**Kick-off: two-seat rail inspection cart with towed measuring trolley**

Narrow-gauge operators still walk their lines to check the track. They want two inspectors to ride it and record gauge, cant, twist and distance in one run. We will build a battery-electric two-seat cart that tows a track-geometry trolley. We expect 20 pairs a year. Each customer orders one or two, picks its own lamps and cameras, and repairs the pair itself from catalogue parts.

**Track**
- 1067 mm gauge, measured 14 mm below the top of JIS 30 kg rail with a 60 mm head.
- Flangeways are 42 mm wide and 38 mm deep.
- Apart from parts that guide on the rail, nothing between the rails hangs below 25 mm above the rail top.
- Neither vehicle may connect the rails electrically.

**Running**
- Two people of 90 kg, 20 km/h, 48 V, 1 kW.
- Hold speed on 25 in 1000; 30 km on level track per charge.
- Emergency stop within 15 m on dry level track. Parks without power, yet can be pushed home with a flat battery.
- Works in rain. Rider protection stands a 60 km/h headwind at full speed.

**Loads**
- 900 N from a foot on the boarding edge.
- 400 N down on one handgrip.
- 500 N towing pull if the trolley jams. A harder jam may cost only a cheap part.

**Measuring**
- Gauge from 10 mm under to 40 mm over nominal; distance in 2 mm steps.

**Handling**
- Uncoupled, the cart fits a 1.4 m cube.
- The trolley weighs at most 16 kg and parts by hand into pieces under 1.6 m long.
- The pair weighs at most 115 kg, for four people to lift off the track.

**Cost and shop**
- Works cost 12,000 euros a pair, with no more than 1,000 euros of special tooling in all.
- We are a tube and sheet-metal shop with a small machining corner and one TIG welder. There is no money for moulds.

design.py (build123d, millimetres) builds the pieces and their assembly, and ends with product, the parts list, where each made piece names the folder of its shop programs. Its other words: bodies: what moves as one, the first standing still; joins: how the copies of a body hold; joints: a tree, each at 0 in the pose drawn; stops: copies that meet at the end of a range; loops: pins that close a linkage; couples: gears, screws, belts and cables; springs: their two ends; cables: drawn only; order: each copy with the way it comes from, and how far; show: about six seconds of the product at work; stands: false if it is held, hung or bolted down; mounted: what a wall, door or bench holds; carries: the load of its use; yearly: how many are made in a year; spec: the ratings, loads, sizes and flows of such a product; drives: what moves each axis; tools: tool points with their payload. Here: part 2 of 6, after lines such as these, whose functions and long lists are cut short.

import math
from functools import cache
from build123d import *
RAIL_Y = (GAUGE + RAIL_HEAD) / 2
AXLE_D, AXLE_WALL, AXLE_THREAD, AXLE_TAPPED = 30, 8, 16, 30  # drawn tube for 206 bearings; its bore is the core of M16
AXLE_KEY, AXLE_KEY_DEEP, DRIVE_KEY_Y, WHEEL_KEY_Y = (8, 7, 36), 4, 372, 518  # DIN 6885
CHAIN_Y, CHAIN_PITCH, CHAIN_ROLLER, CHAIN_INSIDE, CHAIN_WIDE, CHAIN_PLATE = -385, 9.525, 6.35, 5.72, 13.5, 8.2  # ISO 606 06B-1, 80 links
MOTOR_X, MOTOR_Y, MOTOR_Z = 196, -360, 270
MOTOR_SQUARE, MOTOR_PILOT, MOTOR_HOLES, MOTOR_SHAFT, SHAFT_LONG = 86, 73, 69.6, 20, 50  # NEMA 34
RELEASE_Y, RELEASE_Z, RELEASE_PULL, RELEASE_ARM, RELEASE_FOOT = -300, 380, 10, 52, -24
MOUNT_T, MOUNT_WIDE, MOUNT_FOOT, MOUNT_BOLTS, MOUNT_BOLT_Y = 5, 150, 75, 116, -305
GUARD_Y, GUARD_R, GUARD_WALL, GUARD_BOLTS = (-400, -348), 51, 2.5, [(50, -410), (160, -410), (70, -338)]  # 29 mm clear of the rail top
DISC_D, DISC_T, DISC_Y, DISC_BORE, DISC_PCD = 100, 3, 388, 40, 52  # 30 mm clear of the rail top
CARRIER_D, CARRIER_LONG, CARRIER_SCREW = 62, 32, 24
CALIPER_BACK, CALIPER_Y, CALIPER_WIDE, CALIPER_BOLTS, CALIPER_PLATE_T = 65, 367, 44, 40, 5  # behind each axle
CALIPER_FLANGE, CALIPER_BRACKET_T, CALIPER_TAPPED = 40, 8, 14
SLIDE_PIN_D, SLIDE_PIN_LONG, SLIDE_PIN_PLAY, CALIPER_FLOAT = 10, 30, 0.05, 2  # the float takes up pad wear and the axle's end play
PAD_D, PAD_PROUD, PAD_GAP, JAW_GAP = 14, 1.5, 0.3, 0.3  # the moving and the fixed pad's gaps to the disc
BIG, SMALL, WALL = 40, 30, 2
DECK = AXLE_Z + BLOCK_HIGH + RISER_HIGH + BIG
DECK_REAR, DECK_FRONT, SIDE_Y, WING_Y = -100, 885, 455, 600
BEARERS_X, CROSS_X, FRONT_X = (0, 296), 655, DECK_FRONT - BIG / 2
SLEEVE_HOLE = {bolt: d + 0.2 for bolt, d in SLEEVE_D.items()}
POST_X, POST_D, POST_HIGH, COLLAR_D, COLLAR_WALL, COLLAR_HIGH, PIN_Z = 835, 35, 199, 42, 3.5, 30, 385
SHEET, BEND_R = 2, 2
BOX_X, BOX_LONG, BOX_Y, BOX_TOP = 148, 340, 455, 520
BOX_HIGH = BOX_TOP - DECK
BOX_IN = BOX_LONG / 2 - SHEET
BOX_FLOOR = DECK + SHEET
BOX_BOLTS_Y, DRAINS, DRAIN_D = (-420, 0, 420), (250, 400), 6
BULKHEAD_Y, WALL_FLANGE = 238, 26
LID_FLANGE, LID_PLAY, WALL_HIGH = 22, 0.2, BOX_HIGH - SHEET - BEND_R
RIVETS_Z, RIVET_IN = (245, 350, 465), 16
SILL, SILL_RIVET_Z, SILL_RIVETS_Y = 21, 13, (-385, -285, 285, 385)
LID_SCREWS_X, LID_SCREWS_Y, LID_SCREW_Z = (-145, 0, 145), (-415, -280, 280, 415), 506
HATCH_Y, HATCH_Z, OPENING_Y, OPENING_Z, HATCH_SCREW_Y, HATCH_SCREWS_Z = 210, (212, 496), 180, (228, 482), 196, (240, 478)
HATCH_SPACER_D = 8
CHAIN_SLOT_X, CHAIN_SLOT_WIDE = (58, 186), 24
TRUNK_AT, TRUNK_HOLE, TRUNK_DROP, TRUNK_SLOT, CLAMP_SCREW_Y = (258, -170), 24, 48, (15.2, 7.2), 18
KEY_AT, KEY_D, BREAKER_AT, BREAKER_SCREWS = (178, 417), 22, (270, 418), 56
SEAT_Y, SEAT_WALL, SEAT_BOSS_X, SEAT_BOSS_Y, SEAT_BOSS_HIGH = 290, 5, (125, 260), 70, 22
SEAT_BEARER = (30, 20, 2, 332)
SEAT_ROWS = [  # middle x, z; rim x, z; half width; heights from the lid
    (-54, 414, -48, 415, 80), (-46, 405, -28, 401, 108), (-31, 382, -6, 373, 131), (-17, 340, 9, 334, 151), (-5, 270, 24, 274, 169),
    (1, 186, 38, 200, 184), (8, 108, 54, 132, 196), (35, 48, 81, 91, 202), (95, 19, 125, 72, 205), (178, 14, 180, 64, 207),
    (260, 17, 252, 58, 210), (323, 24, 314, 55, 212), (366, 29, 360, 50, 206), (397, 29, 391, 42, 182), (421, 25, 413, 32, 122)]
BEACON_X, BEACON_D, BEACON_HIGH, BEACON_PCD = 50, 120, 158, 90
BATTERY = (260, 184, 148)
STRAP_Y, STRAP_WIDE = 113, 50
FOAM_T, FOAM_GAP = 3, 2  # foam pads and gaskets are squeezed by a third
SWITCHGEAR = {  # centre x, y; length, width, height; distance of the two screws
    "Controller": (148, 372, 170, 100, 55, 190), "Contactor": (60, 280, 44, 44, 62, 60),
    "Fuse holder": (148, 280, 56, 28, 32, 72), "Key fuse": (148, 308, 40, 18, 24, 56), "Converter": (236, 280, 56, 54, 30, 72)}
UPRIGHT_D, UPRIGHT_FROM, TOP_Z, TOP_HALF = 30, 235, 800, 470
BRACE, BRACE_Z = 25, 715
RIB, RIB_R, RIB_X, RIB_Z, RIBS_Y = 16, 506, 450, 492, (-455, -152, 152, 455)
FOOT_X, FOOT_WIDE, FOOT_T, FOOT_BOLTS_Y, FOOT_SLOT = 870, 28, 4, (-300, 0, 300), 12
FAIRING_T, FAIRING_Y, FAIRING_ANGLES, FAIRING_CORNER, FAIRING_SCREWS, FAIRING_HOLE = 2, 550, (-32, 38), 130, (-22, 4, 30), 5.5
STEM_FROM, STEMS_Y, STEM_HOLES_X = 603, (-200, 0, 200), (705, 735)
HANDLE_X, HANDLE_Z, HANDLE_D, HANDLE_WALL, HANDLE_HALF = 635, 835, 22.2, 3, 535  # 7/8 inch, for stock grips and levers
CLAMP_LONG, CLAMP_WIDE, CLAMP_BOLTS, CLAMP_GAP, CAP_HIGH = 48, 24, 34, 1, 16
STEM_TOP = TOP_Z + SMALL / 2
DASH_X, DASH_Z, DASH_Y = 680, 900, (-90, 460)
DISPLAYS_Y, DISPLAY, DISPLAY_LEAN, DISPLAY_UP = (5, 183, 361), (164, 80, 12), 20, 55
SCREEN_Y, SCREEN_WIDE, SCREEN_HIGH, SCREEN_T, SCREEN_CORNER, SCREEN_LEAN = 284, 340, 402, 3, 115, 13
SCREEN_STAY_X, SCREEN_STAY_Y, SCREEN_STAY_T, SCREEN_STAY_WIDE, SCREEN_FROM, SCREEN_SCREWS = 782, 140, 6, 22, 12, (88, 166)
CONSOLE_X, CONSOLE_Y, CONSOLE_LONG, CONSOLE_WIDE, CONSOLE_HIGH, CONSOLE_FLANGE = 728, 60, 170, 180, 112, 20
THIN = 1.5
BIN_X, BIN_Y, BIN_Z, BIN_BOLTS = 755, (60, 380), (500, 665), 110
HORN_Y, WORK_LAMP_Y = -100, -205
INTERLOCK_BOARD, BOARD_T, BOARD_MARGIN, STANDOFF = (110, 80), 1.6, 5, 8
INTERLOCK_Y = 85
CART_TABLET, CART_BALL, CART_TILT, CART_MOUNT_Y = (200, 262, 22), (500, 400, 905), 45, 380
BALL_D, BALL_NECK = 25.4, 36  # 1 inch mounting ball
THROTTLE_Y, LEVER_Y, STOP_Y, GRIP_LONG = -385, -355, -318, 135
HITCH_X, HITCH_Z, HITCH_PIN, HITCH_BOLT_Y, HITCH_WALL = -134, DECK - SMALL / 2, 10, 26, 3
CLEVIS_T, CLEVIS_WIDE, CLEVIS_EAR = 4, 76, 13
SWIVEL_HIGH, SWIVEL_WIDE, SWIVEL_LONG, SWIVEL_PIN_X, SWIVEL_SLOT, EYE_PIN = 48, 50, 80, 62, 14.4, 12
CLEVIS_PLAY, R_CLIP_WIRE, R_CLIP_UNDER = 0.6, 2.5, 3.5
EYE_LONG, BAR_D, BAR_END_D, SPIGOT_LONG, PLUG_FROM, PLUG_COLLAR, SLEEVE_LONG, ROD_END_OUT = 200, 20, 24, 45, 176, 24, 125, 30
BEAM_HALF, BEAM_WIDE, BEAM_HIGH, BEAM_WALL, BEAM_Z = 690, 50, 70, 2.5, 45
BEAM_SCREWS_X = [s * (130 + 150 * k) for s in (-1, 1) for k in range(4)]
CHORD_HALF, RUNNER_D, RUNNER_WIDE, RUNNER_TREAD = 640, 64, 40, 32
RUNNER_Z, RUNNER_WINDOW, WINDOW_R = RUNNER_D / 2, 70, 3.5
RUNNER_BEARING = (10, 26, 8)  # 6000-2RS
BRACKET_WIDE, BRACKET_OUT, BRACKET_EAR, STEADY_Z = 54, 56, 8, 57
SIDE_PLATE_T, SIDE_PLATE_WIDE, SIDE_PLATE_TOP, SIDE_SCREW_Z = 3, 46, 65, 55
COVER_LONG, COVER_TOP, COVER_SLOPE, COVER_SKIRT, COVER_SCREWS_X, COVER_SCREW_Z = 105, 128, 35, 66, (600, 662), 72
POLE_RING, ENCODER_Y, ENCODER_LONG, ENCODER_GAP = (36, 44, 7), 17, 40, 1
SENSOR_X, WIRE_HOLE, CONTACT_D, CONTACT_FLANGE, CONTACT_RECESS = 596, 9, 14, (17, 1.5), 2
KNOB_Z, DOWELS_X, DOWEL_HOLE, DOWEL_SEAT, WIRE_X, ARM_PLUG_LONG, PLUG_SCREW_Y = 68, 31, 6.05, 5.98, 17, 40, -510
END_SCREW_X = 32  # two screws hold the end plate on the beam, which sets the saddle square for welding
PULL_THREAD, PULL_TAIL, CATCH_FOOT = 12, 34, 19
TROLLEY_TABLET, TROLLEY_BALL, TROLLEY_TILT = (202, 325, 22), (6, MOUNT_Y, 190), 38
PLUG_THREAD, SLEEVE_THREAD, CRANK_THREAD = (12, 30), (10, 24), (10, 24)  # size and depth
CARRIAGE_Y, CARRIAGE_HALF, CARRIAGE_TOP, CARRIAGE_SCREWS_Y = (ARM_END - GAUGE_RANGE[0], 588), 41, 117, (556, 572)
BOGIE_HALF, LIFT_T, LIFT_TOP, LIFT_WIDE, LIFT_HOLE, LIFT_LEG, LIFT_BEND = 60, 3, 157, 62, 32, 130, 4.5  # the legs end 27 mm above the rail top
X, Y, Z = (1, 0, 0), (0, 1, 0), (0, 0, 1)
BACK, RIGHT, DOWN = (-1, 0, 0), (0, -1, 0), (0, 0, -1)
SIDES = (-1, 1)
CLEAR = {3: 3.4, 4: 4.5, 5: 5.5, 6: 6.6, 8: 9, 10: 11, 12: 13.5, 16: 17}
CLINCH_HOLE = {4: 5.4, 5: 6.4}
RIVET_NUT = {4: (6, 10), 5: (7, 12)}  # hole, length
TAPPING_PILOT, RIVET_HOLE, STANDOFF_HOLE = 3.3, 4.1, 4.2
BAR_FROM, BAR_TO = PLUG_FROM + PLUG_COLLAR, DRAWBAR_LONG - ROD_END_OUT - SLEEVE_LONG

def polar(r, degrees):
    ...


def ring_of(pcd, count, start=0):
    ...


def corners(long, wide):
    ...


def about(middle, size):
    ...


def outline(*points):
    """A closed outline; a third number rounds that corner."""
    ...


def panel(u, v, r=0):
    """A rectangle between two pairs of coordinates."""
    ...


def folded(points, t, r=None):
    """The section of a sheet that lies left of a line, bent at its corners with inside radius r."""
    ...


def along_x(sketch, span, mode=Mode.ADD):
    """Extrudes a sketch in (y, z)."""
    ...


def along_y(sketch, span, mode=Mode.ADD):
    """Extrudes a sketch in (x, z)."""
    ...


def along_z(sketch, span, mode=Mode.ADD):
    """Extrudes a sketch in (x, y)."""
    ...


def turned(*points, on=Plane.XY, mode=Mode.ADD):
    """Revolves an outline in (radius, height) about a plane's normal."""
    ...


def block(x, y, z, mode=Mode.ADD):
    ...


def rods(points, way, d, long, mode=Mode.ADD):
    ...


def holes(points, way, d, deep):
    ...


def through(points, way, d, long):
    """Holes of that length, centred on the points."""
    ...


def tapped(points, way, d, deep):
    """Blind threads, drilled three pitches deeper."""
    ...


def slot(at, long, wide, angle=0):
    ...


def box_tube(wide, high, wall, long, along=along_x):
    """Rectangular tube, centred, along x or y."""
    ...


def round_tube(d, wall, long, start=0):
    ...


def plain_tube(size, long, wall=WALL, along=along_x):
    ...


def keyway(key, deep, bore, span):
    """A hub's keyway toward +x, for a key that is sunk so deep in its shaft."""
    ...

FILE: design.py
def make_motor_mount():
    """Slots in its foot let the chain be tensioned."""
    axis, half = MOTOR_Z - BOX_FLOOR, MOUNT_WIDE / 2
    top = axis + MOTOR_SQUARE / 2 + 4
    with BuildPart() as mount:
        along_x(folded([(-MOUNT_T, top), (-MOUNT_T, 0), (MOUNT_FOOT, 0)], MOUNT_T, 1.5 * MOUNT_T), (-half, half))
        along_y(outline((-half, 0), (half, 0), (half, 35), (48, top, 6), (-48, top, 6), (-half, 35)), (-MOUNT_T, MOUNT_FOOT), Mode.INTERSECT)
        holes([(0, 0, axis)], RIGHT, MOTOR_PILOT + 0.4, MOUNT_T)
        holes([(x, 0, axis + z) for x, z in corners(MOTOR_HOLES, MOTOR_HOLES)], RIGHT, CLEAR[6], MOUNT_T)
        for s in SIDES:
            along_z(slot((s * MOUNT_BOLTS / 2, MOUNT_BOLT_Y - MOTOR_Y), 19, CLEAR[8]), (0, MOUNT_T), Mode.SUBTRACT)
    return mount.part


def make_disc_carrier():
    r, bore, spigot = CARRIER_D / 2, AXLE_D / 2 + 0.02, DISC_BORE / 2 - 0.1
    with BuildPart() as carrier:
        turned((bore, -DISC_T), (spigot, -DISC_T), (spigot, 0), (r - 0.5, 0), (r, 0.5), (r, CARRIER_LONG - 1), (r - 1, CARRIER_LONG), (bore + 0.5, CARRIER_LONG), (bore, CARRIER_LONG - 0.5))
        keyway(AXLE_KEY, AXLE_KEY_DEEP, AXLE_D, (-DISC_T, CARRIER_LONG))
        tapped([(*p, 0) for p in ring_of(DISC_PCD, 6, 30)], Z, 5, 11)
        holes([(0, 0, CARRIER_SCREW)], Y, 6, r)
    return carrier.part


def make_brake_disc():
    """Cut from strip that is bought hardened to 38 HRC."""
    with BuildPart() as disc:
        round_tube(DISC_D, (DISC_D - DISC_BORE) / 2, DISC_T)
        holes([(*p, 0) for p in ring_of(DISC_PCD, 6, 30)], Z, CLEAR[5], DISC_T)
        holes([(*p, 0) for p in ring_of(DISC_D - PAD_D - 1, 18)], Z, 4, DISC_T)
    return disc.part


PAD_X, PAD_FACE, CALIPER_ARM = CALIPER_BACK - (DISC_D - PAD_D - 1) / 2, DISC_Y + DISC_T + PAD_GAP - CALIPER_Y, 27
JAW_FACE, PAD_STROKE, CALIPER_FROM = DISC_Y - JAW_GAP - CALIPER_Y, PAD_GAP + JAW_GAP, CALIPER_BRACKET_T + CALIPER_FLOAT
CALIPER_WIRE, CALIPER_LUG = (PAD_X - CALIPER_ARM, CALIPER_WIDE + 4), (20, 30)


def slide_pins(y):
    return [(0, y, z) for z in about(0, CALIPER_BOLTS)]


def make_caliper_bracket():
    """Its bolting face is on y = 0, and its two hardened slide pins stand over the screws."""
    with BuildPart() as bracket:
        along_y(panel((-9, 9), (-29, 29), 6), (0, CALIPER_BRACKET_T))
        rods(slide_pins(CALIPER_BRACKET_T), Y, SLIDE_PIN_D, SLIDE_PIN_LONG)
        holes(slide_pins(0), Y, 6, CALIPER_TAPPED)
    return bracket.part


def make_caliper():
    """It floats on the bracket's pins, in greased blind bores, and the disc between its pads keeps it there. A lug on top stops the cable's sheath."""
    nose = PAD_X + PAD_D / 2 + 3
    with BuildPart() as caliper:
        along_y(outline((-9, -29, 6), (10, -29, 4), (nose, -11, 8), (nose, 11, 8), (10, 29, 4), (-9, 29, 6)), (CALIPER_FROM, CALIPER_WIDE))
        block(about(CALIPER_WIRE[0], 12), (CALIPER_WIDE - 12, CALIPER_WIDE + 10), CALIPER_LUG)
        holes([(*CALIPER_WIRE, CALIPER_LUG[0])], Z, 5.2, CALIPER_LUG[1] - CALIPER_LUG[0])
        block((PAD_X - 11, nose), (JAW_FACE - PAD_PROUD, PAD_FACE + PAD_PROUD), (-30, 30), Mode.SUBTRACT)
        holes([(PAD_X, PAD_FACE, 0)], Y, PAD_D + 0.1, CALIPER_WIDE)
        holes([(PAD_X, JAW_FACE, 0)], RIGHT, PAD_D, JAW_FACE)
        holes(slide_pins(CALIPER_FROM), Y, SLIDE_PIN_D + SLIDE_PIN_PLAY, SLIDE_PIN_LONG + 1)
    return caliper.part


def make_fixed_pad():  # pad and click adjuster are one
    """A 5 mm key turns it in from the inboard side, to set the gaps and take up wear."""
    with BuildPart() as pad:
        rods([(PAD_X, JAW_FACE, 0)], RIGHT, PAD_D, JAW_FACE - CALIPER_BRACKET_T)
        with BuildSketch(Plane((PAD_X, CALIPER_BRACKET_T, 0), z_dir=Y)):
            RegularPolygon(5 / 2, 6, major_radius=False)
        extrude(amount=4, mode=Mode.SUBTRACT)
    return pad.part


def make_brake_pad():  # pad, ball ramp and arm turn as one
    back = CALIPER_WIDE + 2 * PAD_STROKE
    with BuildPart() as pad:
        rods([(PAD_X, PAD_FACE, 0)], Y, PAD_D, back + 1 - PAD_FACE)
        along_y(slot((PAD_X - CALIPER_ARM / 2, 0), CALIPER_ARM + PAD_D + 2, PAD_D + 2), (back, back + 6))
    return pad.part


# ================================================================ equipment box: x from its middle, z from the deck
def box_bolts():
    return [(x - BOX_X, y) for x in BEARERS_X for y in BOX_BOLTS_Y]


def gear_screws():
    """The M5 screws that hold the switchgear on the floor."""
    return [(x - BOX_X + s * apart / 2, y) for x, y, *_, apart in SWITCHGEAR.values() for s in SIDES]


def rivet_rows():
    return [s * y for s in SIDES for y in (BOX_Y - RIVET_IN, BULKHEAD_Y + RIVET_IN)]


def hatch_screws():
    return [(s * HATCH_SCREW_Y, z - DECK) for s in SIDES for z in HATCH_SCREWS_Z]


def wall_holes():
    """For the rivets of the cross walls and the nuts of the lid's screws."""
    through([(0, y, z - DECK) for y in rivet_rows() for z in RIVETS_Z], X, RIVET_HOLE, BOX_LONG)
    through([(0, y, LID_SCREW_Z - DECK) for y in LID_SCREWS_Y], X, CLINCH_HOLE[5], BOX_LONG)
    holes([(0, y, SILL_RIVET_Z) for y in SILL_RIVETS_Y], BACK, RIVET_HOLE, BOX_LONG)


def make_rear_wall():
    with BuildPart() as wall:
        along_x(panel((-BOX_Y, BOX_Y), (0, WALL_HIGH), 1), (-BOX_LONG / 2, -BOX_IN))
        along_x(panel((-OPENING_Y, OPENING_Y), [z - DECK for z in OPENING_Z], 10), (-BOX_LONG / 2, -BOX_IN), Mode.SUBTRACT)
        wall_holes()
        holes([(0, *p) for p in hatch_screws()], BACK, CLINCH_HOLE[5], BOX_LONG)
    return wall.part


def make_box_shell():
    """The floor, with the front wall and a sill for the rear one. Every riveted seam is bedded in sealant; what still gets in, drains."""
    half = BOX_LONG / 2
    with BuildPart() as shell:
        along_y(folded([(-BOX_IN, SILL), (-BOX_IN, 0), (half, 0), (half, WALL_HIGH)], SHEET), (-BOX_Y, BOX_Y))
        for s in SIDES:
            block((-half, SHEET + BEND_R - BOX_IN), (s * (BOX_Y - WALL_FLANGE - 1), s * BOX_Y), (0, SILL), Mode.SUBTRACT)
        along_z(panel([x - BOX_X for x in CHAIN_SLOT_X], about(CHAIN_Y, CHAIN_SLOT_WIDE), 6), (0, SHEET), Mode.SUBTRACT)
        holes([(*p, 0) for p in corners(*DRAINS)], Z, DRAIN_D, SHEET)
        holes([(half, RELEASE_Y, RELEASE_Z - DECK)], BACK, PULL_THREAD + 0.3, SHEET)
        wall_holes()
        holes([(*p, 0) for p in box_bolts() + [(MOTOR_X - BOX_X + s * MOUNT_BOLTS / 2, MOUNT_BOLT_Y) for s in SIDES]], Z, CLEAR[8], SHEET)
        holes([(*p, 0) for p in gear_screws() + [(0, s * STRAP_Y) for s in SIDES]], Z, CLINCH_HOLE[5], SHEET)
        holes([(x - BOX_X, y, 0) for x, y in GUARD_BOLTS], Z, CLEAR[5], SHEET)
        holes([(TRUNK_AT[0] - BOX_X, TRUNK_AT[1], 0)], Z, TRUNK_HOLE, SHEET)
    return shell.part


def box_wall(low):
    """A wall across the box with its outer face on y = 0, flanged toward +y for the rivets and the lid. The side flanges begin at low."""
    top, flat = BOX_HIGH - SHEET, BOX_IN - SHEET - BEND_R
    along_x(folded([(WALL_FLANGE, top), (0, top), (0, SHEET)], SHEET), (-flat, flat))
    along_z(folded([(-BOX_IN, WALL_FLANGE), (-BOX_IN, 0), (BOX_IN, 0), (BOX_IN, WALL_FLANGE)], SHEET), (low, LID_SCREW_Z - DECK - 6))
    through([(0, RIVET_IN, z - DECK) for z in RIVETS_Z], X, RIVET_HOLE, BOX_LONG)


def outer_wall():
    """A wall that ends the box, with the key switch or the charging socket."""
    box_wall(SHEET + BEND_R)
    holes([(x, 0, LID_SCREW_Z - DECK) for x in LID_SCREWS_X], Y, CLINCH_HOLE[5], SHEET)
    holes([(KEY_AT[0] - BOX_X, 0, KEY_AT[1] - DECK)], Y, KEY_D + 0.3, SHEET)


def make_switch_wall():
    with BuildPart() as wall:
        outer_wall()
        along_y(slot((BREAKER_AT[0] - BOX_X, BREAKER_AT[1] - DECK), 40, 14, 90), (0, SHEET), Mode.SUBTRACT)
        holes([(BREAKER_AT[0] - BOX_X, 0, BREAKER_AT[1] - DECK + s * BREAKER_SCREWS / 2) for s in SIDES], Y, CLEAR[4], SHEET)
    return wall.part


def make_end_wall():
    with BuildPart() as wall:
        outer_wall()
    return wall.part


def make_bulkhead():
    with BuildPart() as wall:
        box_wall(SILL + 1)
        along_y(panel((-130, 130), (-40, 245), 30), (0, SHEET), Mode.SUBTRACT)
    return wall.part


def seat_screws():
    return [(x - BOX_X, s * SEAT_Y + t * SEAT_BOSS_Y) for s in SIDES for t in SIDES for x in SEAT_BOSS_X]


LID_HALF = (BOX_LONG / 2 + LID_PLAY + SHEET, BOX_Y + LID_PLAY + SHEET)


def lid_screws():
    """Each screw's place on the lid's skirt, and the way that it faces."""
    z = LID_SCREW_Z - BOX_TOP
    return [((s * LID_HALF[0], y, z), (s, 0, 0)) for s in SIDES for y in LID_SCREWS_Y] + [((x, s * LID_HALF[1], z), (0, s, 0)) for s in SIDES for x in LID_SCREWS_X]


def make_box_lid():
    """Its top is on z = 0. Its skirt hangs outside all four walls, and sheds the rain."""
    (a, b), relief = LID_HALF, SHEET + BEND_R
    with BuildPart() as lid:
        along_y(folded([(a, -LID_FLANGE), (a, 0), (-a, 0), (-a, -LID_FLANGE)], SHEET), (relief - b, b - relief))
        along_x(folded([(b, -LID_FLANGE), (b, 0), (-b, 0), (-b, -LID_FLANGE)], SHEET), (relief - a, a - relief))
        for at, way in lid_screws():
            through([at], way, CLEAR[5], 2 * SHEET)
        holes([(*p, 0) for p in seat_screws()], DOWN, CLEAR[6], SHEET)
        holes([(BEACON_X - BOX_X + x, y, 0) for x, y in ring_of(BEACON_PCD, 3)], DOWN, CLEAR[5], SHEET)
        holes([(BEACON_X - BOX_X, 0, 0)], DOWN, 12, SHEET)
    return lid.part


def make_hatch():
    with BuildPart() as hatch:
        along_x(panel((-HATCH_Y, HATCH_Y), [z - DECK for z in HATCH_Z], 4), (-THIN, 0))
        holes([(0, *p) for p in hatch_screws()], BACK, CLEAR[5], THIN)
    return hatch.part


def make_hatch_gasket():
    """Closed-cell EPDM. Spacers at the screws limit its squeeze."""
    with BuildPart() as gasket:
        along_x(panel((-HATCH_Y, HATCH_Y), [z - DECK for z in HATCH_Z], 4), (-FOAM_T, 0))
        along_x(panel((-OPENING_Y, OPENING_Y), [z - DECK for z in OPENING_Z], 10), (-FOAM_T, 0), Mode.SUBTRACT)
        holes([(0, *p) for p in hatch_screws()], BACK, HATCH_SPACER_D + 0.4, FOAM_T)
    return gasket.part


def make_seat_bearer():
    wide, high, wall, long = SEAT_BEARER
    with BuildPart() as bearer:
        along_x(panel(about(0, wide), (0, high)), about(0, long))
        along_x(panel(about(0, wide - 2 * wall), (wall, high)), about(0, long), Mode.SUBTRACT)
        holes([(x - BOX_X, 0, 0) for x in SEAT_BOSS_X], Z, CLEAR[6], wall)
    return bearer.part


def seat_section(k):
    """The shell's cross-section at one of its rows: a shallow, full curve, one wall thick."""
    x, z, rim_x, rim_z, half = SEAT_ROWS[k]
    rise = Vector(rim_x - x, 0, rim_z - z)
    deep, lift = rise.length, rise.normalized()
    outer, inner = [], []
    for t in [i / 6 for i in range(-6, 7)]:
        p = Vector(x, half * t, z) + lift * (deep * abs(t) ** 2.6)
        slope = math.copysign(2.6 * deep * abs(t) ** 1.6 / half, t)
        outer.append(p)
        inner.append(p + (lift - Vector(0, slope, 0)).normalized() * SEAT_WALL)
    return Face(Wire([Edge.make_spline(outer), Edge.make_line(outer[-1], inner[-1]), Edge.make_spline(inner[::-1]), Edge.make_line(inner[0], outer[0])]))


def make_seat():
    with BuildPart() as seat:
        loft([seat_section(k) for k in range(len(SEAT_ROWS))])
        bosses = [(x, s * SEAT_BOSS_Y, 0) for x in SEAT_BOSS_X for s in SIDES]
        rods(bosses, Z, 18, SEAT_BOSS_HIGH)
        holes(bosses, Z, 6, 14)
    return seat.part


def make_beacon():
    r = BEACON_D / 2
    with BuildPart() as beacon:
        turned((0, 0), (r, 0), (r, 30, 2), (r - 4, 30), (r - 4, 50, 3), (r - 10, 54), (r - 13, BEACON_HIGH, 44), (0, BEACON_HIGH))
        turned((16, 18), (r - 7, 18), (r - 7, 46), (r - 13, 51), (r - 16, BEACON_HIGH - 3, 41), (0, BEACON_HIGH - 3), (0, 120), (16, 120), mode=Mode.SUBTRACT)
        holes([(*p, 0) for p in ring_of(BEACON_PCD, 3)], Z, 5, 12)
    return beacon.part


def make_battery():
    long, wide, high = BATTERY
    with BuildPart() as battery:
        Box(long, wide, high, align=(Align.CENTER, Align.CENTER, Align.MIN))
        fillet(battery.edges(), 6)
        block((70, 110), (-20, 20), (high, high + 18))
    return battery.part


def make_battery_tray():
    half = BATTERY[0] / 2 + 0.5 + SHEET
    with BuildPart() as tray:
        along_y(folded([(-half, 18), (-half, 0), (half, 0), (half, 18)], SHEET), about(0, 2 * STRAP_Y + 22))
        holes([(0, s * STRAP_Y, 0) for s in SIDES], Z, CLEAR[5], SHEET)
    return tray.part


def make_battery_strap():
    half, high, toe = BATTERY[1] / 2 + 0.5, BATTERY[2] + FOAM_GAP, STRAP_Y + 11
    with BuildPart() as strap:
        along_x(folded([(-toe, 0), (-half, 0), (-half, high), (half, high), (half, 0), (toe, 0)], SHEET), about(0, STRAP_WIDE))
        holes([(0, s * STRAP_Y, 0) for s in SIDES], Z, CLEAR[5], SHEET)
    return strap.part


def make_strap_pad():
    with BuildPart() as pad:
        block(about(0, STRAP_WIDE), about(0, BATTERY[1] - 24), (-FOAM_T, 0))
    return pad.part


def make_switchgear(name):
    """A cased unit on a foot with two lugs; the controller has fins."""
    *_, long, wide, high, apart = SWITCHGEAR[name]
    with BuildPart() as unit:
        along_z(panel(about(0, long), about(0, wide), 4), (0, high))
        along_z(slot((0, 0), apart + 14, 20), (0, 3))
        holes([(s * apart / 2, 0, 0) for s in SIDES], Z, CLEAR[5], 3)
        if name == "Controller":
            for k in range(-4, 5):
                block(about(0, long), about(10 * k, 6), (high - 10, high), Mode.SUBTRACT)
    return unit.part


def make_key_switch():
    with BuildPart() as switch:
        turned((0, -42), (9, -42), (9, -16), (KEY_D / 2, -16), (KEY_D / 2, 0), (19, 0), (19, 6), (16, 12), (0, 12))
        block((-1, 1), (-6, 6), (4, 12), Mode.SUBTRACT)
    return switch.part


def make_charge_socket():
    """With its cap on."""
    with BuildPart() as socket:
        turned((0, -26), (9, -26), (9, -14), (KEY_D / 2, -14), (KEY_D / 2, 0), (15, 0), (15, 3), (14, 3), (14, 16, 2), (0, 16))
    return socket.part


def make_breaker():
    """It stands behind the wall; its sealed toggle looks through."""
    with BuildPart() as breaker:
        block((-10, 10), (0, 48), about(0, BREAKER_SCREWS + 12))
        along_y(slot((0, 0), 39, 13, 90), (-5, 0))
        rods([(0, -4, 4)], (0, -2, 1), 7, 16)
        holes([(0, 0, s * BREAKER_SCREWS / 2) for s in SIDES], Y, 4, 8)
    return breaker.part


# ================================================================ front frame
def make_upright():
    with BuildPart() as upright:
        round_tube(UPRIGHT_D, WALL, TOP_Z - SMALL / 2 - UPRIGHT_FROM)
        through([(0, 0, PIN_Z - UPRIGHT_FROM)], Y, CLEAR[6], COLLAR_D)
    return upright.part


def screen_stays():
    return [s * SCREEN_Y + t * SCREEN_STAY_Y for s in SIDES for t in SIDES]


def make_top_bar():
    with BuildPart() as bar:
        box_tube(SMALL, SMALL, WALL, 2 * TOP_HALF, along_y)
        through([(0, y, 0) for y in screen_stays()], Z, SLEEVE_HOLE[6], SMALL)
    return bar.part


def brace_bolts():
    return [WORK_LAMP_Y, HORN_Y, *about(sum(BIN_Y) / 2, BIN_BOLTS)]


BRACE_HALF = SIDE_Y - 10


def make_brace():
    """Its ends are notched to the uprights."""
    with BuildPart() as brace:
        box_tube(BRACE, BRACE, WALL, 2 * BRACE_HALF, along_y)
        through([(0, s * SIDE_Y, 0) for s in SIDES], Z, UPRIGHT_D, BRACE)
        through([(0, y, 0) for y in brace_bolts()], X, SLEEVE_HOLE[5], BRACE)
    return brace.part


RIB_ANGLES = (-36, 40)  # as rolled, before its ends are trimmed
RIB_FOOT, RIB_HEAD = DECK + FOOT_T - RIB_Z, POST_X + SMALL / 2 - RIB_X


def make_rib():
    """It lies flat, about the centre of its arc; y points up on the cart."""
    start = Plane((*polar(RIB_R, RIB_ANGLES[0]), 0), x_dir=Z, z_dir=(*polar(1, RIB_ANGLES[0] + 90), 0))
    with BuildPart() as rib:
        with BuildSketch(start):
            Rectangle(RIB, RIB)
            Rectangle(RIB - 2 * WALL, RIB - 2 * WALL, mode=Mode.SUBTRACT)
        revolve(axis=Axis.Z, revolution_arc=RIB_ANGLES[1] - RIB_ANGLES[0])
        block((RIB_HEAD, 2 * RIB_R), (RIB_FOOT, RIB_R), about(0, 2 * RIB), Mode.INTERSECT)
        for a in FAIRING_SCREWS:
            holes([(*polar(RIB_R, a), 0)], (*polar(1, a), 0), TAPPING_PILOT, RIB)
    return rib.part


def make_foot_strip():
    with BuildPart() as strip:
        along_z(panel(about(0, FOOT_WIDE), (-TOP_HALF, TOP_HALF), 3), (0, FOOT_T))
        for y in FOOT_BOLTS_Y:
            along_z(slot((0, y), FOOT_SLOT, CLEAR[6], 90), (0, FOOT_T), Mode.SUBTRACT)
    return strip.part


FAIRING_R = RIB_R + RIB / 2


def make_fairing():
    """About the centre of the ribs' arc."""
    turn = math.degrees(FAIRING_CORNER / FAIRING_R)
    with BuildPart() as fairing:
        first = Plane((0, 0, 0), x_dir=(polar(1, FAIRING_ANGLES[0])[0], 0, polar(1, FAIRING_ANGLES[0])[1]), z_dir=(-polar(1, FAIRING_ANGLES[0])[1], 0, polar(1, FAIRING_ANGLES[0])[0]))
        revolve(first * panel((FAIRING_R, FAIRING_R + FAIRING_T), (-FAIRING_Y, FAIRING_Y)), Axis((0, 0, 0), RIGHT), FAIRING_ANGLES[1] - FAIRING_ANGLES[0])
        for end, out in zip(FAIRING_ANGLES, SIDES):
            face, edge = on_arc(end - out * turn / 2, 0, 0), out * (FAIRING_R + FAIRING_T / 2) * math.sin(math.radians(turn / 2))
            with BuildSketch(face) as waste:
                with Locations((0, edge)):
                    Rectangle(2 * FAIRING_Y + 20, 2 * FAIRING_CORNER)
                    Rectangle(2 * (FAIRING_Y - FAIRING_CORNER), 2 * FAIRING_CORNER, mode=Mode.SUBTRACT)
                with Locations([(s * (FAIRING_Y - FAIRING_CORNER), edge - out * FAIRING_CORNER) for s in SIDES]):
                    Circle(FAIRING_CORNER - 0.05, mode=Mode.SUBTRACT)
            extrude(amount=2 * FAIRING_R, mode=Mode.SUBTRACT)
        for a in FAIRING_SCREWS:
            holes([on_arc(a, y, FAIRING_R - 1).origin for y in RIBS_Y], on_arc(a, 0, 0).z_dir, FAIRING_HOLE, 2 * FAIRING_T)
    return fairing.part


def on_arc(angle, y, r):
    """A plane that faces outward from the ribs' centre."""
    c, s = polar(1, angle)
    return Plane((r * c, y, r * s), x_dir=Y, z_dir=(c, 0, s))


STEM_X, STEM_BOLTS_X = (STEM_FROM + POST_X - SMALL / 2) / 2, (*about(HANDLE_X, CLAMP_BOLTS), *STEM_HOLES_X)


def make_stem():
    with BuildPart() as stem:
        box_tube(SMALL, SMALL, WALL, 2 * (STEM_X - STEM_FROM))
        through([(x - STEM_X, 0, 0) for x in STEM_BOLTS_X], Z, SLEEVE_HOLE[6], SMALL)
    return stem.part


def make_dash_post():
    return plain_tube(BRACE, DASH_Z - BIG / 2 - STEM_TOP)


def make_dash_rail():
    with BuildPart() as rail:
        box_tube(BIG, BIG, WALL, DASH_Y[1] - DASH_Y[0], along_y)
        holes([(-BIG / 2, y + s * 16 - sum(DASH_Y) / 2, 0) for y in DISPLAYS_Y for s in SIDES], X, TAPPING_PILOT, WALL)
    return rail.part


DISPLAY_KNEE = BIG / 2 + 6
DISPLAY_SEAT = Pos(-SHEET, 0, DISPLAY_KNEE) * Rot(0, DISPLAY_LEAN, 0) * Pos(0, 0, DISPLAY_UP) * Rot(0, -90, 0)  # z looks at the driver


def make_display_bracket():
    up, ahead = polar(DISPLAY_UP + 25, DISPLAY_LEAN)
    with BuildPart() as bracket:
        along_y(folded([(ahead - SHEET, DISPLAY_KNEE + up), (-SHEET, DISPLAY_KNEE), (-SHEET, -14)], SHEET), (-28, 28))
        holes([(0, s * 16, 0) for s in SIDES], BACK, CLEAR[4], SHEET)
        through([(DISPLAY_SEAT * Pos(0, s * 16, 0)).position for s in SIDES], Plane(DISPLAY_SEAT).z_dir, CLEAR[4], 3 * SHEET)
    return bracket.part


def make_display():
    long, high, thick = DISPLAY
    with BuildPart() as display:
        along_z(panel(about(0, high), about(0, long), 8), (0, thick))
        along_z(panel(about(0, high - 8), about(0, long - 14), 4), (thick - 0.6, thick), Mode.SUBTRACT)
        holes([(0, s * 16, 0) for s in SIDES], Z, 4, 7)
    return display.part


def make_charger():
    with BuildPart() as charger:
        along_z(panel((-17, 17), (-27, 27), 5), (0, 28))
    return charger.part


def make_handlebar():
    with BuildPart() as bar:
        round_tube(HANDLE_D, HANDLE_WALL, 2 * HANDLE_HALF, -HANDLE_HALF)
    return bar.part


CLAMP_HIGH = HANDLE_Z - STEM_TOP


def clamp_half(high, hole):
    """Half of a split clamp, about the bar's axis, which is z."""
    half = CLAMP_LONG / 2
    with BuildPart() as clamp:
        along_z(outline((-half, CLAMP_GAP / 2), (half, CLAMP_GAP / 2), (half, high, 2), (-half, high, 2)), about(0, CLAMP_WIDE))
        through([(0, 0, 0)], Z, HANDLE_D, CLAMP_WIDE)
        holes([(s * CLAMP_BOLTS / 2, 0, 0) for s in SIDES], Y, hole, high)
    return clamp.part


def make_bar_riser():
    return clamp_half(CLAMP_HIGH, 6)


def make_bar_cap():
    return clamp_half(CAP_HIGH, CLEAR[6])


def make_windscreen():
    half = SCREEN_WIDE / 2
    with BuildPart() as screen:
        along_z(outline((-half, 0, 12), (half, 0, 12), (half - 5, SCREEN_HIGH, SCREEN_CORNER), (5 - half, SCREEN_HIGH, SCREEN_CORNER)), (0, SCREEN_T))
        holes([(s * SCREEN_STAY_Y, v - SCREEN_FROM, 0) for s in SIDES for v in SCREEN_SCREWS], Z, 6, SCREEN_T)
    return screen.part


SCREEN_PLANE = Plane((SCREEN_STAY_X - POST_X, 0, 0), x_dir=RIGHT, z_dir=(-polar(1, SCREEN_LEAN)[0], 0, -polar(1, SCREEN_LEAN)[1]))  # on a stay; z looks at the rider


def make_screen_stay():
    """Its foot stands on the top bar, about the bolt."""
    tip = SCREEN_PLANE.from_local_coords((0, SCREEN_SCREWS[1] + 14, 0))
    with BuildPart() as stay:
        along_y(folded([(tip.X, tip.Z), (SCREEN_STAY_X - POST_X, 0), (SMALL / 2 - 2, 0)], SCREEN_STAY_T, 1.5 * SCREEN_STAY_T), about(0, SCREEN_STAY_WIDE))
        holes([(0, 0, 0)], Z, CLEAR[6], SCREEN_STAY_T)
        through([SCREEN_PLANE.from_local_coords((0, v, 0)) for v in SCREEN_SCREWS], SCREEN_PLANE.z_dir, CLEAR[5], 3 * SCREEN_STAY_T)
    return stay.part


def console_screws():
    return corners(CONSOLE_LONG - 40, CONSOLE_WIDE + CONSOLE_FLANGE + 4)


def board_holes(size):
    return corners(size[0] - 2 * BOARD_MARGIN, size[1] - 2 * BOARD_MARGIN)


APRON_X, APRON_DEEP, APRON_LAP, CONSOLE_PORT_D = CONSOLE_LONG / 2 + 0.5 + SHEET, 62, 10, 20
CONSOLE_PORTS = [((APRON_X, y, -37), BACK) for y in (-60, -20, 20, 60)]


def make_console_lid():
    """Every cable comes in through its apron, so that the pan drops away from the wired board."""
    with BuildPart() as lid:
        along_y(folded([(APRON_X, -APRON_DEEP), (APRON_X, SHEET), (-CONSOLE_LONG / 2 - 2, SHEET)], SHEET), about(0, CONSOLE_WIDE + 2 * CONSOLE_FLANGE))
        holes([(*p, 0) for p in console_screws()], Z, CLINCH_HOLE[4], SHEET)
        holes([(x - CONSOLE_X, -CONSOLE_Y, 0) for x in STEM_HOLES_X], Z, CLEAR[6], SHEET)
        holes([(x, y + INTERLOCK_Y - CONSOLE_Y, 0) for x, y in board_holes(INTERLOCK_BOARD)], Z, STANDOFF_HOLE, SHEET)
        holes([at for at, _ in CONSOLE_PORTS], BACK, CONSOLE_PORT_D, SHEET)
    return lid.part

def make_console():
    """Its rim is on z = 0. Its upright corners are sealed, and the reliefs at their feet drain it."""
    half, side, low, relief = CONSOLE_LONG / 2, CONSOLE_WIDE / 2, -CONSOLE_HIGH, 2 * THIN
    with BuildPart() as console:
        along_x(folded([(-side - CONSOLE_FLANGE, -THIN), (-side, -THIN), (-side, low), (side, low), (side, -THIN), (side + CONSOLE_FLANGE, -THIN)], THIN), (relief - half, half - relief))
        along_y(folded([(-half, 0), (-half, low), (half, low), (half, APRON_LAP - APRON_DEEP)], THIN), (relief - side, side - relief))
        holes([(*p, 0) for p in console_screws()], DOWN, CLEAR[4], THIN)
    return console.part


def make_board(size):
    with BuildPart() as board:
        along_z(panel(about(0, size[0]), about(0, size[1])), (0, BOARD_T))
        holes([(*p, 0) for p in board_holes(size)], Z, 3.2, BOARD_T)
    return board.part


def make_interlock_board():
    """Lacquered against damp."""
    return make_board(INTERLOCK_BOARD)


BIN_DEEP, BIN_HALF, BIN_HIGH = POST_X + BRACE / 2 - BIN_X, (BIN_Y[1] - BIN_Y[0]) / 2, BIN_Z[1] - BIN_Z[0]


def make_bin():
    """A pan of three sides and a floor, welded to its back."""
    relief = 2 * THIN
    with BuildPart() as tray:
        along_y(folded([(0, BIN_HIGH), (0, 0), (BIN_DEEP, 0)], THIN), (relief - BIN_HALF, BIN_HALF - relief))
        along_z(folded([(BIN_DEEP, BIN_HALF), (0, BIN_HALF), (0, -BIN_HALF), (BIN_DEEP, -BIN_HALF)], THIN), (relief, BIN_HIGH))
    return tray.part


def make_bin_back():
    """It hangs from the brace."""
    bolt = BRACE_Z - BIN_Z[0]
    with BuildPart() as back:
        along_x(panel((-BIN_HALF - 3, BIN_HALF + 3), (-3, bolt + 12), 4), (BIN_DEEP, BIN_DEEP + THIN))
        holes([(BIN_DEEP, y, bolt) for y in about(0, BIN_BOLTS)], X, CLEAR[5], THIN)
    return back.part


# ================================================================ controls and lamps, all bought
def bar_collar(d, span):
    """A clamp band on the handlebar, whose axis is y."""
    rods([(0, span[0], 0)], Y, d, span[1] - span[0])


def bar_bore(d=HANDLE_D):
    through([(0, 0, 0)], Y, d, 400)


def make_throttle_housing():
    with BuildPart() as housing:
        bar_collar(48, (-11, 11))
        bar_bore()
    return housing.part


def grip(bore):
    with BuildPart() as sleeve:
        turned((bore / 2, 0), (21, 0), (21, 4), (16, 9), (17, GRIP_LONG / 2), (16, GRIP_LONG, 3), (bore / 2, GRIP_LONG))
    return sleeve.part


def make_twist_grip():
    return grip(HANDLE_D + 0.2)


def make_fixed_grip():
    return grip(HANDLE_D - 0.6)


def make_bar_end():
    with BuildPart() as end:
        turned((0, -18), (HANDLE_D / 2 - HANDLE_WALL, -18), (HANDLE_D / 2 - HANDLE_WALL, 0), (14, 0), (14, 10, 4), (0, 10))
    return end.part


LEVER_PIVOT, LEVER_NIPPLE, LEVER_BARREL = 30, 32, 30


def make_lever_perch():
    """Its barrel holds the balance bar that shares the pull between two cables."""
    nipple = LEVER_PIVOT + LEVER_NIPPLE
    with BuildPart() as perch:
        bar_collar(34, (-9, 9))
        along_z(outline((8, -9), (LEVER_PIVOT + 11, -9, 6), (LEVER_PIVOT + 11, 10), (nipple + 10, 10, 3), (nipple + 10, LEVER_BARREL, 3), (nipple - 10, LEVER_BARREL, 3), (LEVER_PIVOT, 13), (8, 9)), (-9, 9))
        block((LEVER_PIVOT - 12, nipple), (-9, 10), (-4.1, 4.1), Mode.SUBTRACT)
        rods([(LEVER_PIVOT, 0, -9)], Z, 5, 18)
        bar_bore()
    return perch.part


def make_brake_lever():
    with BuildPart() as lever:
        along_z(outline((-8, 8, 6), (-8, -6, 6), (34, -42, 25), (53, -140, 3), (62, -140, 3), (47, -36, 25), (LEVER_NIPPLE + 7, 8, 6)), (-4, 4))
        through([(0, 0, 0)], Z, 5.1, 8)
    return lever.part


def make_stop_pod():
    with BuildPart() as pod:
        along_y(panel((-27, 27), (-25, 27), 14), (-20, 20))
        holes([(0, 0, 27)], DOWN, 14.1, 12)
        bar_bore()
    return pod.part


def make_stop_button():
    with BuildPart() as button:
        turned((0, -8), (7, -8), (7, 4), (15, 4), (15, 12, 5), (0, 12))
    return button.part


def stem_studs():
    """Tapped holes under a unit that is bolted to a stem."""
    holes([(s * (STEM_HOLES_X[1] - STEM_HOLES_X[0]) / 2, 0, 0) for s in SIDES], Z, 6, 14)


def make_switch_box():
    with BuildPart() as box:
        along_y(outline((-24, 0), (30, 0), (30, 60), (14, 120, 6), (-42, 96, 6), (-42, 50)), (-55, 55))
        rods([(-42, y, 72) for y in (-39, -13, 13, 39)], BACK, 16, 9)
        stem_studs()
    return box.part


ROUTER, ROUTER_SEAT = (76, 40, 20), Plane((-14, -24, 108), x_dir=(7, 0, 3), z_dir=(-3, 0, 7)).location  # on the switch box


def make_router():
    long, wide, high = ROUTER
    with BuildPart() as router:
        along_z(panel(about(0, long), about(0, wide), 4), (0, high))
        fillet(router.edges().group_by(Axis.Z)[-1], 2)
    return router.part


def make_searchlight():
    with BuildPart() as lamp:
        along_y(panel((-14, 88), (78, 212), 24), (-60, 60))
        fillet(lamp.faces().filter_by(Plane.XZ).edges(), 10)
        along_z(panel((-24, 40), (-18, 18), 6), (0, 17))
        block((0, 40), (-15, 15), (17, 80))
        rods([(30, -66, 152)], Y, 56, 132)
        rods([(30, -72, 152)], Y, 22, 144)
        holes([(88, 0, 145)], BACK, 84, 4)
        stem_studs()
    return lamp.part


def hanging_strap(drop):
    """The strap of a unit that hangs from the brace's back by one bolt."""
    along_x(slot((0, 11 - drop / 2 - 5), drop + 10, 22, 90), (-3, 0))
    holes([(0, 0, 0)], BACK, CLEAR[5], 3)


def make_horn():
    with BuildPart() as horn:
        hanging_strap(60)
        turned((0, -48), (34, -48), (40, -62), (58, -66, 5), (58, -84, 5), (24, -92), (0, -92), on=Plane((-28, 0, 0)))
    return horn.part


def make_work_lamp():
    with BuildPart() as lamp:
        hanging_strap(34)
        turned((0, -24), (18, -24, 6), (24, -62, 4), (0, -66), on=Plane((-16, 0, 0)))
    return lamp.part


def make_rail_camera():
    with BuildPart() as camera:
        rods([(0, 0, 0)], Z, 26, 72)
        along_x(panel((-27, 27), (66, 116), 12), (-25, 30))
        rods([(30, 0, 91)], X, 36, 16)
        holes([(0, 0, 0)], Z, 6, 12)
    return camera.part


def make_line_laser():
    with BuildPart() as laser:
        along_y(outline((-50, 0), (14, 0), (38, -26, 5), (22, -42, 5), (-4, -20), (-50, -16, 4)), (-13, 13))
        holes([(0, 0, 0)], DOWN, 6, 12)
    return laser.part


def make_headlamp():
    with BuildPart() as lamp:
        rods([(0, 0, 0)], Z, 22, 24)
        turned((0, -26), (22, -26, 12), (31, 8), (31, 20, 3), (0, 22), on=Plane((0, 0, 40), z_dir=X))
        holes([(0, 0, 0)], Z, 6, 12)
    return lamp.part


def make_side_camera():
    """Its sprung clip grips a windscreen's edge, which is at x = 0."""
    with BuildPart() as camera:
        block((-12, 10), (-14, 14), (-5, SCREEN_T + 5))
        block((-12, 0), (-14, 14), (0, SCREEN_T), Mode.SUBTRACT)
        rods([(8, 0, 0)], (5, 5, -1), 12, 40)
        along_z(panel((20, 80), (22, 62), 6), (-34, 4))
        rods([(60, 42, -34)], DOWN, 24, 8)
    return camera.part


def make_tablet(size):
    """Its back is on z = 0."""
    high, long, thick = size
    with BuildPart() as tablet:
        along_z(panel(about(0, high), about(0, long), 14), (0, thick))
        for x, y in corners(high - 28, long - 28):
            along_z(panel(about(x, 34), about(y, 34), 13), (0, thick + 2))
        along_z(panel(about(0, high - 26), about(0, long - 28), 8), (thick - 1, thick + 2), Mode.SUBTRACT)
        along_z(panel(about(0, high - 44), about(0, long - 50), 3), (thick - 2, thick), Mode.SUBTRACT)
        holes([(*p, 0) for p in corners(38, 30)], Z, 4, 8)  # AMPS pattern
    return tablet.part


def make_ball_plate():
    """About its ball."""
    with BuildPart() as plate:
        Sphere(BALL_D / 2)
        rods([(0, 0, 0)], Z, 9, BALL_NECK)
        along_z(panel((-26, 26), (-22, 22), 6), (BALL_NECK - 4, BALL_NECK))
        holes([(*p, BALL_NECK) for p in corners(38, 30)], DOWN, CLEAR[4], 4)
    return plate.part


def ball_socket(way):
    """The clamping socket about the origin, open along way."""
    turned((0, -34), (14, -34), (18, -10), (16, 3), (0, 3), on=Plane((0, 0, 0), z_dir=way))


def wing_knob(at):
    rods([at], RIGHT, 8, 34)
    along_y(slot((at[0], at[2]), 44, 12), (at[1] - 46, at[1] - 30))


CART_FACING, TROLLEY_FACING = Rot(0, -CART_TILT, 0), Rot(0, TROLLEY_TILT, 0)


def make_cart_mount():
    """From its ball to a clamp on the handlebar."""
    bar = Vector(HANDLE_X, CART_MOUNT_Y, HANDLE_Z) - Vector(CART_BALL)
    elbow = Plane(CART_FACING).z_dir * -26
    with BuildPart() as mount:
        ball_socket(Plane(CART_FACING).z_dir)
        rods([elbow], bar - elbow, 26, (bar - elbow).length)
        rods([bar - Vector(0, 17, 0)], Y, 42, 34)
        wing_knob(tuple((bar + elbow) / 2))
        Sphere(BALL_D / 2 + 0.02, mode=Mode.SUBTRACT)
        through([bar], Y, HANDLE_D, 80)
    return mount.part


# ================================================================ hitch and drawbar
CLEVIS_HALF = SWIVEL_HIGH / 2 + CLEVIS_PLAY + CLEVIS_T


def make_clevis():
    """About the upright pin, whose holes are drilled in line after bending."""
    web, half = DECK_REAR - HITCH_X, CLEVIS_WIDE / 2
    with BuildPart() as clevis:
        along_y(folded([(-CLEVIS_EAR, -CLEVIS_HALF), (web, -CLEVIS_HALF), (web, CLEVIS_HALF), (-CLEVIS_EAR, CLEVIS_HALF)], CLEVIS_T, 1.25 * CLEVIS_T), (-half, half))
        along_z(outline((web, -half), (web, half), (10, half, 6), (-CLEVIS_EAR, 12, 10), (-CLEVIS_EAR, -12, 10), (10, -half, 6)), about(0, 2 * CLEVIS_HALF), Mode.INTERSECT)
        through([(0, 0, 0)], Z, HITCH_PIN + 0.2, 2 * CLEVIS_HALF)
        holes([(web, s * HITCH_BOLT_Y, 0) for s in SIDES], BACK, CLEAR[8], CLEVIS_T)
    return clevis.part


def make_swivel():
    """About the upright pin; the drawbar's eye lies in its fork."""
    half, nose = SWIVEL_WIDE / 2, 13
    with BuildPart() as swivel:
        along_z(outline((nose, -nose, 11), (nose, nose, 11), (-14, nose, 10), (-26, half, 4), (-SWIVEL_LONG, half, 3), (-SWIVEL_LONG, -half, 3), (-26, -half, 4), (-14, -nose, 10)), about(0, SWIVEL_HIGH))
        along_z(slot((-SWIVEL_LONG, 0), 2 * (SWIVEL_LONG - SWIVEL_PIN_X + 22), SWIVEL_SLOT), about(0, SWIVEL_HIGH), Mode.SUBTRACT)
        through([(0, 0, 0)], Z, HITCH_PIN + 0.1, SWIVEL_HIGH)
        through([(-SWIVEL_PIN_X, 0, 0)], Y, EYE_PIN + 0.1, SWIVEL_WIDE)
    return swivel.part


E_CLIP = (10, 20, 1.2)  # groove, across, thick


def make_pitch_pin():
    """Grooved for an E-clip just past its grip."""
    r, groove, a = EYE_PIN / 2, E_CLIP[0] / 2, -SWIVEL_WIDE - 0.3
    b = a - E_CLIP[2] - 0.05
    with BuildPart() as pin:
        turned((0, b - 5), (r - 1, b - 5), (r, b - 4), (r, b), (groove, b), (groove, a), (r, a), (r, 0), (r + 3, 0), (r + 3, 4, 1.5), (0, 4))
    return pin.part


R_CLIP_Z = -2 * CLEVIS_HALF - R_CLIP_UNDER


def make_hitch_pin():
    """With its R-clip out it lifts by its grip, and the drawbar comes away with the swivel."""
    r, tip = HITCH_PIN / 2, R_CLIP_Z - 8
    with BuildPart() as pin:
        turned((0, tip), (r - 2, tip), (r, tip + 3), (r, 0), (r + 3, 0), (r + 3, 32, 1.5), (0, 32))
        through([(0, 0, R_CLIP_Z)], X, R_CLIP_WIRE + 0.5, HITCH_PIN)
    return pin.part


def make_r_clip():
    """Its straight leg lies along x, through the pin; the other springs over it."""
    r = (HITCH_PIN + R_CLIP_WIRE) / 2
    with BuildPart() as clip:
        with BuildLine():
            FilletPolyline((14, 0), (-32, 0), (-32, 14), (-21, 14), (-8, 3.5), (0, r + 0.6), (8, 3.5), (14, 8), radius=4)
        with BuildSketch(Plane.YZ.offset(14)):
            Circle(R_CLIP_WIRE / 2)
        sweep()
    return clip.part


def make_eye_bolt():
    """DIN 444 M12; the eye's axis is x."""
    with BuildPart() as bolt:
        rods([(0, 0, 0)], Z, 12, EYE_LONG)
        rods([(-7, 0, 0)], X, 25, 14)
        through([(0, 0, 0)], X, EYE_PIN + 0.1, 14)
    return bolt.part


BAR_PIN, BAR_PIN_IN = 4, 32
SHEAR_PIN, STEEL_PIN_SEAT, SHEAR_PIN_SEAT = 2.5, 3.98, 2.48


def make_drawbar_tube():
    long = BAR_TO - BAR_FROM
    with BuildPart() as tube:
        round_tube(BAR_D, WALL, long)
        through([(0, 0, BAR_PIN_IN)], X, STEEL_PIN_SEAT, 2 * BAR_D)
        through([(0, 0, long - BAR_PIN_IN)], X, SHEAR_PIN_SEAT, 2 * BAR_D)
    return tube.part


def drawbar_end(long, seat, thread, deep):
    """A collar from z = 0 with a thread for the end fitting, and a spigot that is pinned in the tube."""
    r, spigot, tip = BAR_END_D / 2, BAR_D / 2 - WALL - 0.05, long + SPIGOT_LONG
    with BuildPart() as end:
        turned((0, 0), (r - 1, 0), (r, 1), (r, long - 1), (r - 1, long), (spigot, long), (spigot, tip - 1), (spigot - 1, tip), (0, tip))
        tapped([(0, 0, 0)], Z, thread, deep)
        through([(0, 0, long + BAR_PIN_IN)], X, seat, BAR_D)
    return end.part


def make_drawbar_plug():
    return drawbar_end(PLUG_COLLAR, STEEL_PIN_SEAT, *PLUG_THREAD)


def make_drawbar_sleeve():
    """Its aluminium pin shears at 0.75 kN if the trolley jams."""
    return drawbar_end(SLEEVE_LONG, SHEAR_PIN_SEAT, *SLEEVE_THREAD)


def make_rod_end():
    """ISO 12240-4 M10, about its ball; the shank points to -z."""
    with BuildPart() as end:
        rods([(0, 0, 0)], DOWN, 10, 48)
        rods([(-5.25, 0, 0)], X, 28, 10.5)
        Sphere(9.56, mode=Mode.SUBTRACT)
    return end.part


def make_rod_end_ball():
    with BuildPart() as ball:
        Sphere(9.52)
        Box(20, 20, 14, mode=Mode.INTERSECT)
        through([(0, 0, 0)], Z, 10.05, 14)
    return ball.part


# ================================================================ trolley: on the beam, +y points between the rails
def wheel_window(x):
    return about(x, RUNNER_WINDOW), about(0, BEAM_WIDE - 2 * BEAM_WALL - 0.04)


def wheel_station(x):
    """The window and holes for a wheel, its side plate and its roller bracket."""
    along_z(panel(*wheel_window(x), WINDOW_R), (-BEAM_HIGH / 2, BEAM_WALL - BEAM_HIGH / 2), Mode.SUBTRACT)
    through([(x, 0, RUNNER_Z - BEAM_Z)], Y, RUNNER_BEARING[0], BEAM_WIDE)
    holes([(x, BEAM_WIDE / 2, STEADY_Z - BEAM_Z)], RIGHT, DOWEL_HOLE, BEAM_WALL)
    holes([(x, -BEAM_WIDE / 2, SIDE_SCREW_Z - BEAM_Z)], Y, 4, BEAM_WALL)


ENCODER_WIRE, SENSOR_WIRE = (24 - CHORD_HALF, -8), (SENSOR_X + 18, -15)


def make_beam():
    top = BEAM_HIGH / 2
    with BuildPart() as beam:
        box_tube(BEAM_WIDE, BEAM_HIGH, BEAM_WALL, 2 * BEAM_HALF)
        for s in SIDES:
            wheel_station(s * CHORD_HALF)
            through([(s * x, 0, COVER_SCREW_Z - BEAM_Z) for x in COVER_SCREWS_X], Y, RIVET_NUT[4][0], BEAM_WIDE)
        holes([(x, -BEAM_WIDE / 2, 0) for x in BEAM_SCREWS_X], Y, 4, BEAM_WALL)
        holes([(s * END_SCREW_X, -BEAM_WIDE / 2, KNOB_Z - BEAM_Z) for s in SIDES], Y, 4, BEAM_WALL)
        holes([(-CHORD_HALF, ENCODER_Y, top)], DOWN, 8, BEAM_WALL)
        holes([(*ENCODER_WIRE, top), (*SENSOR_WIRE, top)], DOWN, WIRE_HOLE, BEAM_WALL)
        holes([(SENSOR_X, 0, top)], DOWN, 12, BEAM_WALL)
        holes([(SENSOR_X, 0, -top)], Z, 12.5, BEAM_WALL)
        through([(0, 0, KNOB_Z - BEAM_Z)], Y, SLEEVE_HOLE[10], BEAM_WIDE)
        holes([(s * DOWELS_X, BEAM_WIDE / 2, KNOB_Z - BEAM_Z) for s in SIDES], RIGHT, DOWEL_HOLE, BEAM_WALL)
        holes([(WIRE_X, BEAM_WIDE / 2, KNOB_Z - BEAM_Z)], RIGHT, CONTACT_D, BEAM_WALL)
    return beam.part


def make_bogie():
    """Beyond the roller bracket its ends are cut off level with the lift handle's legs, to stay clear between the rails."""
    with BuildPart() as bogie:
        box_tube(BEAM_WIDE, BEAM_HIGH, BEAM_WALL, 2 * BOGIE_HALF)
        wheel_station(0)
        holes([(0, RAIL_Y - y, BEAM_HIGH / 2) for y in CARRIAGE_SCREWS_Y], DOWN, CLINCH_HOLE[5], BEAM_WALL)
        for s in SIDES:
            block((s * BRACKET_WIDE / 2, s * BOGIE_HALF), about(0, BEAM_WIDE), (-BEAM_HIGH / 2, LIFT_TOP - LIFT_LEG - BEAM_Z), Mode.SUBTRACT)
    return bogie.part
